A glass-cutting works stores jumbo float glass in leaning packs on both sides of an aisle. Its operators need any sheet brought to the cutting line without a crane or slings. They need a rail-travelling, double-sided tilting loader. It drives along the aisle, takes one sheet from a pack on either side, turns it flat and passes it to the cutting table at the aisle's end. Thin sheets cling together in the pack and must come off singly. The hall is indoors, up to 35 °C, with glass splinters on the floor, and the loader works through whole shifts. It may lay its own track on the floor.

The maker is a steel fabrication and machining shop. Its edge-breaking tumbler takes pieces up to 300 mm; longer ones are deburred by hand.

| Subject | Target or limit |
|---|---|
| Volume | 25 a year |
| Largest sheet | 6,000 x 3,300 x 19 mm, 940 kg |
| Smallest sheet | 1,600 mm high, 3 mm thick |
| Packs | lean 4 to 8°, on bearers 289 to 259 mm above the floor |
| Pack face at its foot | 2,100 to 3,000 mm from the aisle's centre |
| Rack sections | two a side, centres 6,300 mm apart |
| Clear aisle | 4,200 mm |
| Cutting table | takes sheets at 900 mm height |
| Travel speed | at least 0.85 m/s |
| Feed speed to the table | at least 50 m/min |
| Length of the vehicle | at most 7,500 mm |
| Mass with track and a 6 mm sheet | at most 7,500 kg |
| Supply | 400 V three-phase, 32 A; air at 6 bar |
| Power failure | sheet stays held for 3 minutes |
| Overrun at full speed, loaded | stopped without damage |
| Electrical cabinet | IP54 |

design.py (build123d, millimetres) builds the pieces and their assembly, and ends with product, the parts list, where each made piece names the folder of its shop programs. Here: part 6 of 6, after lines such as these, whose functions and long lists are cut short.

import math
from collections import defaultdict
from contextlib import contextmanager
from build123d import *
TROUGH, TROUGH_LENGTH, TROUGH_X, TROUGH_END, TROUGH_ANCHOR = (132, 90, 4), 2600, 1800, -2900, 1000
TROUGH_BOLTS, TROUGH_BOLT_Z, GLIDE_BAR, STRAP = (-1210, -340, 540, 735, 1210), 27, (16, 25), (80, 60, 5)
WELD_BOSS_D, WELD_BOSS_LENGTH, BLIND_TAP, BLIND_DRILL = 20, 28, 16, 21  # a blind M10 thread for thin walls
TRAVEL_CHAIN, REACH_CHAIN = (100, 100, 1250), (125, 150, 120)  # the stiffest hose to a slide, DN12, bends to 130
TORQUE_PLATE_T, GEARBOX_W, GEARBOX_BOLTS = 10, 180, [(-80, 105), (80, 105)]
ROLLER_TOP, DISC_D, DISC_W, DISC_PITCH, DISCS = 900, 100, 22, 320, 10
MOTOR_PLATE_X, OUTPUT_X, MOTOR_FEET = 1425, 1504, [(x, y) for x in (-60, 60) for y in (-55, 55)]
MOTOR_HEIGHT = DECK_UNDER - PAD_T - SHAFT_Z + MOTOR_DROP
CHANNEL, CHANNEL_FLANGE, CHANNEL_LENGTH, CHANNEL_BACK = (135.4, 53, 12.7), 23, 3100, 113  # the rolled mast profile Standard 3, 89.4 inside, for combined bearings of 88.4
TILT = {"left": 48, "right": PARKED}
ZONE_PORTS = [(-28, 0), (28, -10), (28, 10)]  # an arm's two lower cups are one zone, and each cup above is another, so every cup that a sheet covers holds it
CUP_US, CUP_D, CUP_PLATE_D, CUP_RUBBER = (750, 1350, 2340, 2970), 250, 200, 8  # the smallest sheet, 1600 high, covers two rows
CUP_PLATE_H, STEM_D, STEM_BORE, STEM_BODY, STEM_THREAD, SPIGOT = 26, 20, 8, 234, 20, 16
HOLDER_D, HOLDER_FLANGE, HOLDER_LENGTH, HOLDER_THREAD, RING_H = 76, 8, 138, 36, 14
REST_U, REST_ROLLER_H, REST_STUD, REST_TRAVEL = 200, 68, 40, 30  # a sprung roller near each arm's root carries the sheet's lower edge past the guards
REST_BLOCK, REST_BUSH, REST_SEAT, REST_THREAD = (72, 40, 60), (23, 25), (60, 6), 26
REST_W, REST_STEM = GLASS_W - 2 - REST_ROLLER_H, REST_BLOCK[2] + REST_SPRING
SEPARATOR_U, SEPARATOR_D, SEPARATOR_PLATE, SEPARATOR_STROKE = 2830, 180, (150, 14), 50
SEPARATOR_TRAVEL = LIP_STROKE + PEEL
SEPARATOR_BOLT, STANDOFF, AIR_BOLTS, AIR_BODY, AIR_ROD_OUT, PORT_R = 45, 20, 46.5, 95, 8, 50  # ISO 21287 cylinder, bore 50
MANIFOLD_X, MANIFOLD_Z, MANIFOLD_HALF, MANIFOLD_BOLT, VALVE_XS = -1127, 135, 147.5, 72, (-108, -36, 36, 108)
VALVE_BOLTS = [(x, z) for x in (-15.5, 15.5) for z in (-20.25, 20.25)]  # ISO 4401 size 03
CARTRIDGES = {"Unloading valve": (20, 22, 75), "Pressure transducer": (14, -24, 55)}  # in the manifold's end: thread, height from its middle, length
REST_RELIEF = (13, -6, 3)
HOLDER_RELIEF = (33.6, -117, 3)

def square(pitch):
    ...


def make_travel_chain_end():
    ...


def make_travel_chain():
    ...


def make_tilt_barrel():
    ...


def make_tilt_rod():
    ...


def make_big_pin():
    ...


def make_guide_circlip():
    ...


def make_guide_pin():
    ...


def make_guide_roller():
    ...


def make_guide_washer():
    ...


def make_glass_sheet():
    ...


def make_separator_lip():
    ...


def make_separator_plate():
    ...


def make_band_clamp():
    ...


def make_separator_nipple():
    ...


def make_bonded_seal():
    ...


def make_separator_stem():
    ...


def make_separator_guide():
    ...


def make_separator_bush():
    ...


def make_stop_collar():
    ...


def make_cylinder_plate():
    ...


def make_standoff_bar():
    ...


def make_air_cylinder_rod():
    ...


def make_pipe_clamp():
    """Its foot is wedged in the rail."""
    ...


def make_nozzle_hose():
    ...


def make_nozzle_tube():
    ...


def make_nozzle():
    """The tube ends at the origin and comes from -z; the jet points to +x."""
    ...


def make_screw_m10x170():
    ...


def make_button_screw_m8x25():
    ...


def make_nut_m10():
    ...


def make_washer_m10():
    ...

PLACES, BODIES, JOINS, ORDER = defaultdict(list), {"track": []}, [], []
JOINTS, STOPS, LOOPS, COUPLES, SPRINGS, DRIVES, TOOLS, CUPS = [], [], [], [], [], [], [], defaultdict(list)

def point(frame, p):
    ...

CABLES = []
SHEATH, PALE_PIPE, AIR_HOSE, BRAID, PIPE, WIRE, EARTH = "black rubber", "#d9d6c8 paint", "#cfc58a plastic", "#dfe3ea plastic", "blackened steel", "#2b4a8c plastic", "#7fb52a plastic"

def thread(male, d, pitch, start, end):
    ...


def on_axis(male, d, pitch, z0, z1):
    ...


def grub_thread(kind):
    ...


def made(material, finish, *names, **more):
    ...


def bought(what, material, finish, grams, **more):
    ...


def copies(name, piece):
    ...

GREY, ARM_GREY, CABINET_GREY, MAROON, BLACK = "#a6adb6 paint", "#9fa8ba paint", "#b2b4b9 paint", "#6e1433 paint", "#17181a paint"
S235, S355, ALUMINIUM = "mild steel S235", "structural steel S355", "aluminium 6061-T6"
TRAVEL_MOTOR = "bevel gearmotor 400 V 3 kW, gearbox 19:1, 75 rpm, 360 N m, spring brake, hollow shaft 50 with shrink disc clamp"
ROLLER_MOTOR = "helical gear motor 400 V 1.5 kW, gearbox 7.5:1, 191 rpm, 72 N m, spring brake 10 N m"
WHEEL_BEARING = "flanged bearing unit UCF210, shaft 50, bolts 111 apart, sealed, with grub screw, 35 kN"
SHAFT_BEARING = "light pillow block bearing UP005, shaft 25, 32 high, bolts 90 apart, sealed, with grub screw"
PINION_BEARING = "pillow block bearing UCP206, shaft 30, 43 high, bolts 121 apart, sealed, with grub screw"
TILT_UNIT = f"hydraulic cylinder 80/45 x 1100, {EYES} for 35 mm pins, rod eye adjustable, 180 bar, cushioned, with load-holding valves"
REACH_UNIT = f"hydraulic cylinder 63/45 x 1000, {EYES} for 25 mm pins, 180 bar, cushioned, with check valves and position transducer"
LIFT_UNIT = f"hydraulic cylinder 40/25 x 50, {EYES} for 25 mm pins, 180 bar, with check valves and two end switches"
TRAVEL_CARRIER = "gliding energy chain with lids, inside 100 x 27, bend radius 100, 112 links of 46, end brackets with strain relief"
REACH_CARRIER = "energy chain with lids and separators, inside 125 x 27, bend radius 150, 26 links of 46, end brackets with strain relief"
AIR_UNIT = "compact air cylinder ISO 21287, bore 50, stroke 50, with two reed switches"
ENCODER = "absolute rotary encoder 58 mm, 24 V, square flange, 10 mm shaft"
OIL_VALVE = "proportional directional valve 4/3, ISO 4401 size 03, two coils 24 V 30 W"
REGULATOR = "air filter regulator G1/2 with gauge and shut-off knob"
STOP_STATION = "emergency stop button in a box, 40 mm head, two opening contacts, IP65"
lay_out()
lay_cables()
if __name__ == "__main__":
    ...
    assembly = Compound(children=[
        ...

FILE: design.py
        *copies("Air cylinder rod", make_air_cylinder_rod()),  # Air cylinder rod
        *copies("Cylinder plate", make_cylinder_plate()),  # Cylinder plate
        *copies("Standoff bar", make_standoff_bar()),  # Standoff bar
        *copies("Separator guide", make_separator_guide()),  # Separator guide
        *copies("Separator bush", make_separator_bush()),  # Separator bush
        *copies("Screw M10x170", make_screw_m10x170()),  # Screw M10x170
        *copies("Washer M10", make_washer_m10()),  # Washer M10
        *copies("Nut M10", make_nut_m10()),  # Nut M10
        *copies("Separator stem", make_separator_stem()),  # Separator stem
        *copies("Stop collar", make_stop_collar()),  # Stop collar
        *copies("Separator plate", make_separator_plate()),  # Separator plate
        *copies("Separator nipple", make_separator_nipple()),  # Separator nipple
        *copies("Separator lip", make_separator_lip()),  # Separator lip
        *copies("Band clamp", make_band_clamp()),  # Band clamp
        *copies("Bonded seal", make_bonded_seal()),  # Bonded seal
        *copies("Button screw M8x25", make_button_screw_m8x25()),  # Button screw M8x25
        *copies("Pipe clamp", make_pipe_clamp()),  # Pipe clamp
        *copies("Nozzle hose", make_nozzle_hose()),  # Nozzle hose
        *copies("Nozzle tube", make_nozzle_tube()),  # Nozzle tube
        *copies("Nozzle", make_nozzle()),  # Nozzle
        *copies("Guide washer", make_guide_washer()),  # Guide washer
        *copies("Guide pin", make_guide_pin()),  # Guide pin
        *copies("Guide roller", make_guide_roller()),  # Guide roller
        *copies("Guide circlip", make_guide_circlip()),  # Guide circlip
        *copies("Tilt barrel", make_tilt_barrel()),  # Tilt barrel
        *copies("Tilt rod", make_tilt_rod()),  # Tilt rod
        *copies("Big pin", make_big_pin()),  # Big pin
        *copies("Travel chain end", make_travel_chain_end()),  # Travel chain end
        *copies("Travel chain", make_travel_chain()),  # Travel chain
        *copies("Glass sheet", make_glass_sheet()),  # Glass sheet
    ])

    product = {
        "name": "Double-sided travelling tilt loader for jumbo glass",
        "yearly": 25,
        "pieces": {
            **made(S355, "steel", "Rail head", "Rack", "Wear strip"),
            **made(S235, "#8f9296 paint", "Rail sole", "Limit cam", "Target plate"),
            **made(S235, "#b4b5b0 paint", "Trough", "Return trough", "Trough strap", "Trough foot"),
            **made(S355, "#8f9296 paint", "End stop", "Stop face"),
            **made(S355, GREY, "Side girder", "Girder stub", "Wheel plate", "Front beam", "Rear beam", "Stringer", "Cylinder beam", "Reach foot", "Torque plate", "Support lug", "Towing arm"),
            **made(S235, GREY, "End beam cap", "Scraper", "Machine bearer", "Tank bearer", "Tray bearer", "Sync pad", "Weld boss", "Cabinet upright", "Valve panel"),
            **made(S235, GREY, "Sync bearer", "Chain shelf", "Long link tube", "Edge bracket", "Pin keeper", "Chain carrier", "Chain table"),
            **made(S235, "zinc steel", "Sync shim", "Roller shim", "Bearing shim", "Spring seat"),
            **made(S235, GREY, "Deck post", "Corner post", "Pedestal", "Cross tube", "Link tube", "Stub tube", "Cross tube cap", "Bearing pad", "Upper beam", "Lower beam", "Motor plate", "Sensor tab"),
            **made(S235, "#d2cfc2 paint", "Cable duct", "Roof post", "Towing roof"),
            **made("steel DC01", GREY, "Cable tray", "Slide tray"),
            **made(S355, GREY, "Slide beam", "Slide tie", "Near tie end", "Far tie end", "Nut bar", "Saddle", "Locating saddle", "Bearing cap", "Locating cap", "Tilt pad", "Tilt foot", "Encoder bracket"),
            **made(S355, ARM_GREY, "Short torque tube", "Torque tube", "End torque tube", "Journal", "Torque plug"),
            **made(S355, ARM_GREY, "Feeler cheek", "Lever", "Arm cheek", "Arm strut", "Arm spacer", "Arm web", "Lifting socket", "Long beam tube", "Short beam tube", "Cup tie", "Rod lug"),
            **made(S235, ARM_GREY, "Feeler cover", "Beam cap", "Root cap", "Cup tie cap", "Clamp rail", "Rest bracket", "Separator guide", "Cylinder plate", "Standoff bar"),
            **made("alloy steel 42CrMo4", "steel", "Plain wheel", "Flanged wheel", "Stub axle", "Support roller", "Support pin", "Big pin", "Small pin", "Guide pin"),
            **made(S355, "blackened steel", "Axle spacer"),
            **made("steel C45", BLACK, "Cross shaft"),
            **made("alloy steel 42CrMo4", BLACK, "Pinion shaft"),
            **made("steel C45", "blackened steel", "Pinion"),
            **made("stainless steel 304", "stainless steel", "Roller shaft", "End roller shaft", "Driven roller shaft"),
            **made("phosphor bronze", "bronze", "Guide roller", "Guide washer"),
            **made("rubber NBR", "black rubber", "Disc", "Cup lip", "Hatch gasket", "Pump gasket"),
            **made("silicone", "#e8501e plastic", "Separator lip"),
            **made(ALUMINIUM, "aluminium", "Cup plate", threads=on_axis(False, 16, 2, -CUP_PLATE_H, 0)),
            **made(ALUMINIUM, "aluminium", "Cup holder", threads=on_axis(True, HOLDER_THREAD, 1.5, -HOLDER_LENGTH, HOLDER_RELIEF[1])),
            **made("free-cutting steel 11SMnPb30", "zinc steel", "Holder ring", threads=on_axis(False, HOLDER_THREAD, 1.5, 0, RING_H)),
            **made(ALUMINIUM, "aluminium", "Separator plate"),
            **made(ALUMINIUM, "black anodised aluminium", "Disc hub"),
            **made("stainless steel 304", "stainless steel", "Cup stem", threads=on_axis(True, 16, 2, -STEM_THREAD, -3) + on_axis(True, 16, 2, STEM_BODY + 3, STEM_BODY + STEM_THREAD)),
            **made("stainless steel 303", "stainless steel", "Separator stem", threads=on_axis(True, 10, 1.5, -14, -3)),
            **made("stainless steel 303", "stainless steel", "Rest stem", threads=on_axis(True, 16, 2, -REST_THREAD, REST_RELIEF[1]) + on_axis(False, 10, 1.5, REST_STEM, REST_STEM - BLIND_TAP)),
            **made("stainless steel 304", "stainless steel", "Nozzle tube"),
            **made("spring steel", "zinc steel", "Cup spring", "Rest spring"),
            **made("steel DC01", MAROON, "Long guard", "Short guard", "Encoder cover"),
            **made("steel DC01", CABINET_GREY, "Cabinet shell", "Cabinet left wall", "Cabinet right wall", "Cabinet jamb", "Mullion", "Left door", "Right door", "Door strip"),
            **made(S235, CABINET_GREY, "Lock tab", "Lock sleeve", "Hinge knuckle", "Panel spacer"),
            **made(S235, "zinc steel", "Mounting panel"),
            **made(S235, BLACK, "Tank shell", "Tank pump wall", "Tank end wall", "Tank lid", "Tank hatch", "Tank foot"),
            "Glass sheet": bought("float glass 6000 x 3210 x 6", "glass", "clear", 289000, prop=True),
            "Buffer": bought("cellular polyurethane crane buffer 125 x 190 with M12 stud, 2.8 kJ", "polyurethane", "black rubber", 1650, threads=on_axis(True, 12, 1.75, 0, -24)),
            "Travel gearmotor": bought(TRAVEL_MOTOR, "cast iron", "#3c4650 paint", 62000, threads=[thread(False, 12, 1.75, (x, y, 0), (x, y, 25)) for x, y in GEARBOX_BOLTS]),
            "Travel output": bought(TRAVEL_MOTOR, "steel", "steel", 2700),
            "Roller gearmotor": bought(ROLLER_MOTOR, "aluminium", "#3c4650 paint", 30000, threads=[thread(False, 10, 1.5, (x, y, MOTOR_HEIGHT), (x, y, MOTOR_HEIGHT - 18)) for x, y in MOTOR_FEET]),
            "Roller output": bought(ROLLER_MOTOR, "steel", "steel", 500),
            "Wheel bearing housing": bought(WHEEL_BEARING, "cast iron", "#3c4650 paint", 2100),
            "Wheel bearing ring": bought(WHEEL_BEARING, "bearing steel 100Cr6", "steel", 350, threads=grub_thread("Wheel")),
            "Shaft bearing housing": bought(SHAFT_BEARING, "zinc", "#e4e6e8 paint", 260),
            "Shaft bearing ring": bought(SHAFT_BEARING, "bearing steel 100Cr6", "steel", 80, threads=grub_thread("Shaft")),
            "Pinion bearing housing": bought(PINION_BEARING, "cast iron", "#3c4650 paint", 1160),
            "Pinion bearing ring": bought(PINION_BEARING, "bearing steel 100Cr6", "steel", 140, threads=grub_thread("Pinion")),
            "Clamp coupling": bought("rigid clamp coupling, bore 50, four screws, 1300 N m", "steel", "blackened steel", 3200),
            "Wheel key": bought("parallel key DIN6885 A 16 x 10 x 56, steel C45", "steel C45", "steel", 66),
            "Sprocket": bought("sprocket 08B-1, 14 teeth, bored 25 and cross-drilled 8", "steel C45", "steel", 215),
            "Sprocket pin": bought("slotted spring pin ISO 8752, 8 x 40 long", "spring steel", "blackened steel", 9),
            "Pinion pin": bought("slotted spring pin ISO 8752, 10 x 50 long", "spring steel", "blackened steel", 19),
            "Long chain": bought("roller chain 08B-1, simplex, 104 pitches", "steel", "blackened steel", 920),
            "Short chain": bought("roller chain 08B-1, simplex, 76 pitches", "steel", "blackened steel", 670),
            "Motor chain": bought("roller chain 08B-1, simplex, 50 pitches", "steel", "blackened steel", 440),
            "Cable cleat": bought("cable cleat, three ways", "PA6", "black plastic", 130),
            "Tube plug": bought("ribbed tube end plug for tube 60 x 30 x 3", "LDPE", "black plastic", 12),
            "Track roller": bought("combined track roller bearing 88.4 mm with thrust roller, sealed, on a flange plate 160 x 60 x 12 with pilot 25", "bearing steel 100Cr6", "steel", 2500),
            "Feeler wheel": bought("polyurethane wheel 150 x 44, ball bearings, bore 25", "polyurethane", "#3a3330 plastic", 1400),
            "Encoder body": bought(ENCODER, "aluminium", "aluminium", 300),
            "Encoder shaft": bought(ENCODER, "stainless steel", "stainless steel", 30),
            "Tilt barrel": bought(TILT_UNIT, "steel", "#c4c8d0 paint", 27000),
            "Tilt rod": bought(TILT_UNIT, "steel, hard chromed", "chrome", 19000),
            "Reach barrel": bought(REACH_UNIT, "steel", BLACK, 15500),
            "Reach rod": bought(REACH_UNIT, "steel, hard chromed", "chrome", 15500),
            "Lift barrel": bought(LIFT_UNIT, "steel", BLACK, 2100),
            "Lift rod": bought(LIFT_UNIT, "steel, hard chromed", "chrome", 1400),
            "Big circlip": bought("shaft circlip DIN 471 35 x 1.5, groove 33 x 1.6", "spring steel", "blackened steel", 4, flexible=True),
            "Small circlip": bought("shaft circlip DIN 471 25 x 1.2, groove 23.9 x 1.3", "spring steel", "blackened steel", 1.8, flexible=True),
            "Guide circlip": bought("shaft circlip DIN 471 20 x 1.2, groove 19 x 1.3", "spring steel", "blackened steel", 1.3, flexible=True),
            "Big shim": bought("pack of shim rings DIN 988 35 x 45, 4 thick as fitted", "steel", "steel", 19),
            "Small shim": bought("pack of shim rings DIN 988 25 x 35, 4 thick as fitted", "steel", "steel", 15),
            "Axle shim": bought("pack of shim rings DIN 988 50 x 62, 5.5 thick as fitted", "steel", "steel", 45),
            **{name: bought(f"vacuum valve block {zones} x 3/2 for an arm's zones, 24 V 4 W, bistable with detents, so unpowered it stays as set; check valves, push-in outlets, switch ports, sealed banjo screw M20 x 1.5",
                            "aluminium", "aluminium", grams, threads=on_axis(True, 20, 1.5, 0, -10) + [thread(False, 8, 1, (x, y, 34), (x, y, 24)) for x, y in ZONE_PORTS[:zones]])
               for name, zones, grams in (("Zone valve", 2, 450), ("Triple zone valve", 3, 510))},
            "Grip switch": bought("vacuum switch 24 V, M8 x 1 with O-ring, on the cups' side of valve and check valve, set to -0.6 bar", "aluminium", "aluminium", 16, threads=on_axis(True, 8, 1, 0, -7)),
            "Inlet nipple": bought("hose nipple with vacuum non-return valve, M20 x 1.5 with O-ring, for 13 mm hose", "brass", "brass", 150, threads=on_axis(True, 20, 1.5, 0, -8)),
            "Separator nipple": bought("push-in fitting M10 with O-ring, for 6 mm tube", "brass", "brass", 25, threads=on_axis(True, 10, 1.5, 0, -10)),
            "Cup elbow": bought("push-in reducing elbow, 12 to 8 mm tube", "PBT-GF30", "black plastic", 14),
            "Bonded seal": bought("bonded seal M8, 8.7 x 14 x 1, nitrile", "steel", "zinc steel", 0.6),
            "Rest roller": bought("polyurethane roller 50 x 30 in a fixed fork with M10 stud, 1500 N", "polyurethane", "#3a3330 plastic", 195, threads=on_axis(True, 10, 1.5, 0, -REST_STUD)),
            "Support bush": bought("wrapped composite bush 35 x 39 x 30", "steel", "zinc steel", 52),
            "Rest bush": bought("wrapped composite bush 20 x 23 x 25", "steel", "zinc steel", 19),
            "Guide channel": bought(f"hot-rolled mast profile Standard 3, 135.4 x 53, 28.6 kg/m, straightened, cut to {CHANNEL_LENGTH}", S355, GREY, 88700),
            "Bearing shell": bought("outer ring half of a split spherical plain bearing 90 x 130 x 60, steel on steel, greased, 490 kN, made to order", "bearing steel 100Cr6", "blackened steel", 690),
            "Bearing ball": bought("inner ring half of a split spherical plain bearing 90 x 130 x 60, steel on steel, greased, 490 kN, made to order", "bearing steel 100Cr6", "steel", 725),
            "Encoder coupling": bought("Oldham coupling 25 x 32 with two clamp hubs, bores 10, for 2 mm of offset", "aluminium", "aluminium", 30),
            "Chain shoe": bought("sprung plunger chain tensioner for 08B-1 with ratchet and polyethylene shoe, 35 mm of travel, holds 2 kN", "HDPE", "black plastic", 90),
            "Travel chain": bought(TRAVEL_CARRIER, "PA6-GF30", "#8f9196 plastic", 4900),
            "Travel chain end": bought(TRAVEL_CARRIER, "PA6-GF30", "#8f9196 plastic", 1600,
                                       threads=[thread(False, 8, 1.25, *[(0, s * y, TROUGH_BOLT_Z - TROUGH[2]) for y in (TROUGH[0] / 2 - TROUGH[2], TRAVEL_CHAIN[0] / 2)]) for s in (-1, 1)]),
            "Reach chain": bought(REACH_CARRIER, "PA6-GF30", "black plastic", 1500),
            "Reach chain end": bought(REACH_CARRIER, "PA6-GF30", "black plastic", 150),
            "Glide bar": bought("polyethylene glide bar 16 x 25, 2600 long, with five M8 inserts", "HDPE", "black plastic", 1000,
                                threads=[thread(False, 8, 1.25, (x, -GLIDE_BAR[0] / 2, 0), (x, GLIDE_BAR[0] / 2, 0)) for x in TROUGH_BOLTS]),
            "Line clamp": bought("hose strap on a weld plate, opening 66 x 14", S235, GREY, 82),
            "Hose clip": bought("pipe clip 12 mm on a weld plate", S235, "steel", 62),
            "Nozzle hose": bought("braided rubber air hose 7.5 x 12, 286 long", "rubber NBR", BRAID, 23),
            "Lock washer": bought("wedge-locking washer pair M14, 15.2 x 30.7 x 3.4", "steel", "zinc steel", 14),
            "Grease nipple": bought("grease nipple M6, DIN 71412 A, straight", "steel", "zinc steel", 3.1, threads=on_axis(True, 6, 1, 0, -5.5)),
            "Drain plug": bought("screw plug M20 x 1.5 with captive seal, hexagon socket 10", "steel", "zinc steel", 45, threads=on_axis(True, 20, 1.5, 0, -14)),
            "Bulkhead union": bought("weld-in bulkhead union 18L, 315 bar", S235, "blackened steel", 135),
            "Long felt": bought("self-adhesive felt strip 25 x 3, 601 long", "felt", MAROON, 14),
            "Short felt": bought("self-adhesive felt strip 25 x 3, 424 long", "felt", MAROON, 10),
            "Duct grommet": bought("rubber grommet for a 50 mm hole, 50 x 44, 2 mm panel", "rubber", "black rubber", 4.5),
            "Beam grommet": bought("rubber grommet for a 25 mm hole, 25 x 19, 3 mm panel", "rubber", "black rubber", 2.4),
            "Valve island": bought("pneumatic valve island with fieldbus inputs and outputs, three 5/2 valves and a vacuum ejector, 24 V 6 W", "aluminium", "aluminium", 650),
            "Band clamp": bought("worm drive hose clip 140 to 160 x 9", "stainless steel", "stainless steel", 40),
            "Separator bush": bought("flanged plain bush 20 x 23 x 16.5, flange 30, plastic", "acetal (POM)", "black plastic", 3),
            "Stop collar": bought("slit clamp collar 20 x 40 x 15 with screw M6, holds 5 kN", "steel", "blackened steel", 100),
            "Air cylinder body": bought(AIR_UNIT, "aluminium", "aluminium", 695, threads=[thread(False, 8, 1.25, (x, y, 0), (x, y, -16)) for x, y in square(AIR_BOLTS)]),
            "Air cylinder rod": bought(AIR_UNIT, "stainless steel", "stainless steel", 180, threads=on_axis(False, 10, 1.5, AIR_ROD_OUT + SEPARATOR_STROKE, AIR_ROD_OUT + SEPARATOR_STROKE - 17)),
            "Pipe clamp": bought("pipe clip 12 mm with rail foot", "steel", "zinc steel", 45),
            "Nozzle": bought("air nozzle on an elbow with 8 mm compression fitting", "brass", "brass", 90),
            "Hinge pin": bought("grooved hinge pin 6 x 60 with head", "steel", "zinc steel", 14),
            "Door lock": bought("enclosure screw lock M8 for a double-bit key, with sealing ring, IP65", "steel", "#39405a plastic", 50, threads=on_axis(True, 8, 1.25, 0, -32)),
            "Door seal": bought("self-adhesive soft EPDM foam seal strip 15 x 25, 2330 long, corners bonded", "foam", "black rubber", 80),
            "Stop box": bought(STOP_STATION, "PC", "#e6c21a plastic", 190),
            "Stop knob": bought(STOP_STATION, "PA6", "red plastic", 35),
            "Filter fan": bought("enclosure filter fan 24 V 8 W, IP54, snap-in with its own seal, cut-out 125 x 125", "ABS", "#e2e0d8 plastic", 600),
            "DIN rail": bought("mounting rail EN 60715 35 x 7.5, 900 long", "steel", "zinc steel", 300),
            "Breakers": bought("three-pole circuit breakers 400 V on a busbar: lines 20 and 4 A, motor protection 16 and 3.2 A", "PA6 V0", "#dcdcd8 plastic", 1400),
            "Contactor": bought("contactor 400 V 32 A, coil 24 V", "PA6 V0", "#55595e plastic", 480),
            "Power supply": bought("rail power supply 400 V to 24 V 480 W", "aluminium", "aluminium", 1100),
            "Safety relay": bought("two-channel safety relay 24 V", "PA6 V0", "#e6c21a plastic", 190),
            "Controller": bought("programmable controller 24 V with safe fieldbus, input, output and encoder modules", "PC-ABS V0", "#3f4a52 plastic", 1300),
            "Circuit protector": bought("electronic circuit breaker 24 V, eight channels, each set from 2 to 10 A", "PA6 V0", "#dcdcd8 plastic", 420),
            "Valve amplifier": bought("five-channel proportional valve amplifier 24 V", "PA6 V0", "#3f7a52 plastic", 600),
            "Terminal row": bought("row of rail terminals 6 mm2 with earth terminals", "PA6 V0", "#8d9094 plastic", 1200),
            "Inverter": bought("frequency inverter 400 V 3 kW with safe torque off, brake output and DC link terminals", "PC-ABS V0", "#2f3338 plastic", 2600),
            "Cable gland": bought("cable gland M25 x 1.5, cable 9 to 17 mm", "PA6", "black plastic", 20, threads=on_axis(True, 25, 1.5, 0, -10)),
            "Gland nut": bought("gland locknut M25 x 1.5", "PA6", "black plastic", 4, threads=on_axis(False, 25, 1.5, 0, 6)),
            "Stop button": bought("emergency stop button 22 mm, 40 mm head, two opening contacts", "PA6", "red plastic", 60, threads=on_axis(True, 22, 1.5, 0, -13)),
            "Isolator": bought("main isolator switch 400 V 40 A, lockable, 22 mm centre fixing", "PA6 V0", "red plastic", 180, threads=on_axis(True, 22, 1.5, 0, -13)),
            "Switch nut": bought("panel nut M22 x 1.5", "PA6", "black plastic", 4, threads=on_axis(False, 22, 1.5, 0, 6)),
            "Braking resistor": bought("braking resistor 100 ohm 600 W in a slotted case, with thermal cut-out", "steel", "#c9cccf paint", 2800),
            "Motor pump": bought("two-stage hydraulic gear pump, 50 l/min to 70 bar and 25 l/min to 140 bar, with bell housing and two-pole motor 400 V 7.5 kW in the long IEC 112 frame, flange B14", "aluminium", BLACK, 55000),
            "Return filter": bought("tank-top return filter 25 micron, 100 l/min, with bypass, breather, flange with O-ring, inlet union 22L on its head and down tube", "aluminium", BLACK, 1500),
            "Level switch": bought("oil level and temperature switch 24 V, M18 x 1", "brass", "brass", 250, threads=on_axis(True, 18, 1, 0, -12)),
            "Proximity sensor": bought("ultrasonic glass sensor 24 V, analogue, 50 to 1300 mm, M18 x 1", "brass", "chrome", 70, threads=on_axis(True, 18, 1, 0, -30)),
            "Limit switch": bought("fail-safe inductive switch 24 V, range 15 mm, M18 x 1", "brass", "chrome", 70, threads=on_axis(True, 18, 1, 0, -30)),
            "Reflector": bought("self-adhesive reflective foil 200 x 200", "acrylic", "white plastic", 24),
            "Unloading valve": bought("proportional relief valve cartridge 24 V 30 W, 60 l/min, 4 bar unpowered to 140 bar, M20 x 1.5", "steel", BLACK, 480, threads=on_axis(True, 20, 1.5, 0, -14)),
            "Pressure transducer": bought("oil pressure sensor 24 V, 250 bar, M14 x 1.5", "stainless steel", "stainless steel", 110, threads=on_axis(True, 14, 1.5, 0, -12)),
            "Oil cooler": bought("air-blast oil cooler 0.12 kW/K, 80 l/min, with fan 24 V 100 W", "aluminium", BLACK, 12000),
            "Union block": bought("block with four pipe-to-hose unions, 250 bar", "aluminium", "#9da2a8 paint", 650),
            "Distributor": bought("hydraulic distributor block with two tees for the tilt cylinders and a 50:50 flow divider for the lift cylinders, ports 34 apart", "aluminium", "#9da2a8 paint", 3900),
            "Manifold": bought("manifold, four stations ISO 4401 size 03, with safety relief valve 140 bar, reducing valves 40 and 75 bar for each reach, two cartridge valves 4/3, 24 V, cooler bypass valve, and fourteen pipe elbows in two rows",
                               "aluminium", "#9da2a8 paint", 9000, threads=[thread(False, 5, 0.8, (x + a, b, 80), (x + a, b, 68)) for x in VALVE_XS for a, b in VALVE_BOLTS]
                               + [thread(False, d, 1.5, (MANIFOLD_HALF, y, 40), (MANIFOLD_HALF - 18, y, 40)) for d, y, _ in CARTRIDGES.values()]),
            "Hydraulic valve": bought(OIL_VALVE, "cast iron", "#aab2dc paint", 1100),
            "Valve coil": bought(OIL_VALVE, "steel", BLACK, 380),
            "Air valve": bought("solenoid valve 3/2 G1/2 for air and vacuum, 24 V 5 W", "aluminium", "#e0e2ea paint", 520),
            "Air regulator": bought(REGULATOR, "aluminium", "aluminium", 420),
            "Regulator knob": bought(REGULATOR, "ABS", "#a3141e plastic", 25),
            "Pressure filter": bought("hydraulic pressure filter 10 micron, 60 l/min", "steel", "#c9cbc6 paint", 2900),
            "Junction box": bought("sensor and valve distribution box 24 V, sixteen sockets", "PBT-GF30", MAROON, 380),
            "Vacuum switch": bought("vacuum and pressure switch 24 V", "aluminium", "#d5d5dc paint", 250),
            "Distance sensor": bought("laser distance sensor 24 V, 50 m, absolute", "aluminium", "#2a5db0 paint", 450),
            "Vacuum pump": bought("rotary vane vacuum pump 40 m3/h with inlet filter, motor 400 V 1.1 kW", "cast iron", "#6d7278 paint", 38000),
            "Vacuum reservoir": bought("vacuum reservoir 16 l with check valve", "steel", GREY, 14000),
            **{f"Bolt {size}": {"bought": f"ISO4017 {size}"} for size in ("M14x40", "M14x35", "M12x30", "M10x30", "M10x25", "M10x20", "M8x16")},
            **{f"Washer {size}": {"bought": f"ISO7089 {size}"} for size in ("M16", "M10")},
            **{f"Screw {size}": {"bought": f"ISO4762 {size}"} for size in ("M16x180", "M10x170", "M10x90", "M8x30", "M8x20", "M5x50", "M5x12")},
            **{f"Button screw {size}": {"bought": f"ISO7380 {size}"} for size in ("M8x25", "M6x10", "M6x8")},
            **{f"Nut {size}": {"bought": f"ISO7040 {size}"} for size in ("M16", "M10", "M5")},
            **{f"Set screw {size}": {"bought": f"ISO4026 {size}"} for size in ("M10x10", "M6x6")},
            "Thin nut M10": {"bought": "ISO4035 M10"},
            "Dowel": {"bought": "ISO2338 10x24"},
            "Pilot dowel": bought("parallel pin DIN 7, 25 m6 x 50", "steel", "steel", 190),
        },
        # Track, support, guide and rest rollers and the feeler wheels turn on their pins, the cups' stems slide against their springs, and the doors swing when unlocked; each is listed with the body that carries it
        "bodies": BODIES,
        # Screws, studs and stems without a locking nut or washer are set in thread-locking compound, which also seals the stems; it isn't listed as a join
        "joins": JOINS,
        "joints": JOINTS,
        "stops": STOPS,
        "loops": LOOPS,
        "couples": COUPLES,
        "springs": SPRINGS,
        # Where two cylinders share an axis, one is named; a cylinder's brake is its load-holding valves
        "drives": DRIVES,
        "tools": TOOLS,

        # Supply rails
        #   400 V 3-phase, 32 A: hall mains, chain cable 5 x 6 mm2, isolator, breakers; its earth core reaches the earth terminals, and from them the studs of cabinet, doors and carriage.
        #   24 V, 20 A: the 480 W power supply on the 4 A breaker; the loads take 17.5 A at most. The circuit protector's channels: controller 3 A, safety relay 2, amplifier 8, junction box 4,
        #     valve islands 4, sensors 2, door fans 2, cooler fan 6.
        #   Air, 6 bar: chain hose, regulator, four air valves. Oil, 50 l/min to 70 bar, 25 to 140: motor pump, pressure filter, manifold, cooler.
        #   Vacuum, -0.8 bar: pump, reservoir (16 l) and each cup tie (20 l), both behind non-return valves. Unpowered, the zone valves stay as set, so an idle frame stays shut;
        #     a leak of 0.1 l/min a cup then leaves -0.6 bar after four minutes: 1470 N of grip a cup, twice the 715 N of the worst sheet, 19 thick and 2540 high on ten cups.
        # Drivers and inputs
        #   Travel motor, 6.5 A (12 A peak), and its brake: inverter 1 and its brake output, 14 mm cable, back gland 1; braking resistor by a 9 mm cable, for both inverters by their DC link.
        #   Roller motor, 3.5 A (6 A peak), and its brake: inverter 2 and its brake output, the 17 mm cable that loops at the right. Both inverters hang on the 20 A breaker through contactors 1 and 2 in series.
        #   Pump motor, 14.5 A: 16 A motor protection, contactor 3 (safety relay and controller in series), 16 mm cable, gland 2. Vacuum pump, 2.6 A: 3.2 A motor protection, contactor 4, 10 mm cable, gland 8.
        #   Oil valve coils and unloading valve, 1.3 A each: valve amplifier. The pump idles at 4 bar; for a move the controller sets the pressure that it needs.
        #   Lift valves, air valves, level switch, pressure transducer, the reservoir's vacuum switch and the near limit switch: controller; these and the coils by the 12 mm trunk, gland 3, and the junction box.
        #   Each side: valve island (fieldbus and 24 V, 8 mm) and hinge encoder (5 mm): controller, glands 4 and 6. By 3 mm leads the island serves the zone valves with their thirteen grip switches,
        #     three pack sensors, the lift cylinders' end switches and the separators' reed switches. Lift and tilt wait for every open zone's grip switch; the reach waits for both lift cylinders.
        #   Far limit switch, gland 4; distance sensor, far edge sensor and cooler fan (4.2 A), gland 5; near edge sensor and both reach transducers, gland 7: controller, 5 and 6 mm cables.
        #   Stop buttons, on the cabinet and, by a 6 mm cable through gland 6, at both far corners: two channels in series to the safety relay,
        #     which drops contactors 1 to 3 and the amplifier's enable; both brakes and the valves close, the vacuum stays. Door fans: two 3 mm leads each.
        #   The loader works inside a fence, which is the hall's; its gates and light curtains reach the safety relay by the data cable and the controller's safe outputs.
        "cables": CABLES,
        "order": ORDER,
        "show": [
            {"move": {"travel": -1200, "left tilt": 50}, "seconds": 1.2},
            {"move": {"left reach": 600, "left lift": -50}, "seconds": 0.8},
            {"move": {"left separator 1": -SEPARATOR_TRAVEL, "left separator 2": -SEPARATOR_TRAVEL, "left lift": 0}, "seconds": 0.4},
            {"move": {"right tilt": 100, "right reach": 600, "right lift": -50, "left separator 1": 0, "left separator 2": 0}, "seconds": 1},
            {"move": {"right tilt": 0, "right reach": 0, "right lift": 0}, "seconds": 1},
            {"move": {"left reach": 0, "left tilt": -TILT["left"], "travel": 0}, "seconds": 1.6},
            {"move": {"rollers": 5 * 360, "sheet": round(5 * math.pi * DISC_D)}, "seconds": 1.2, "steady": True},
        ],
        # Each cap's dowel holes are reamed through it into its own saddle, and the two stay a pair.
        "tolerances": {"together": [["Saddle", "Bearing cap"], ["Locating saddle", "Locating cap"]]},
        "carries": [{"on": CUPS["left"], "newtons": 9220}],
        "stands": False,
        "mounted": [name for name in BODIES["track"] if name.startswith(("Rail sole", "Trough foot"))],  # by anchors in the floor, which aren't drawn
        "spec": {"grams": 5810000, "volts": 400, "watts": 15000,
                 "flows": [{"of": "air", "bar": 0.8, "in": point(PLACES["Cup lip"][0], (0, 0, -CUP_RUBBER)), "out": point(PLACES["Cup stem"][0], (0, 0, 2 - STEM_THREAD - SPIGOT)), "bore": 6}]},  # 0.8 bar of vacuum
    }
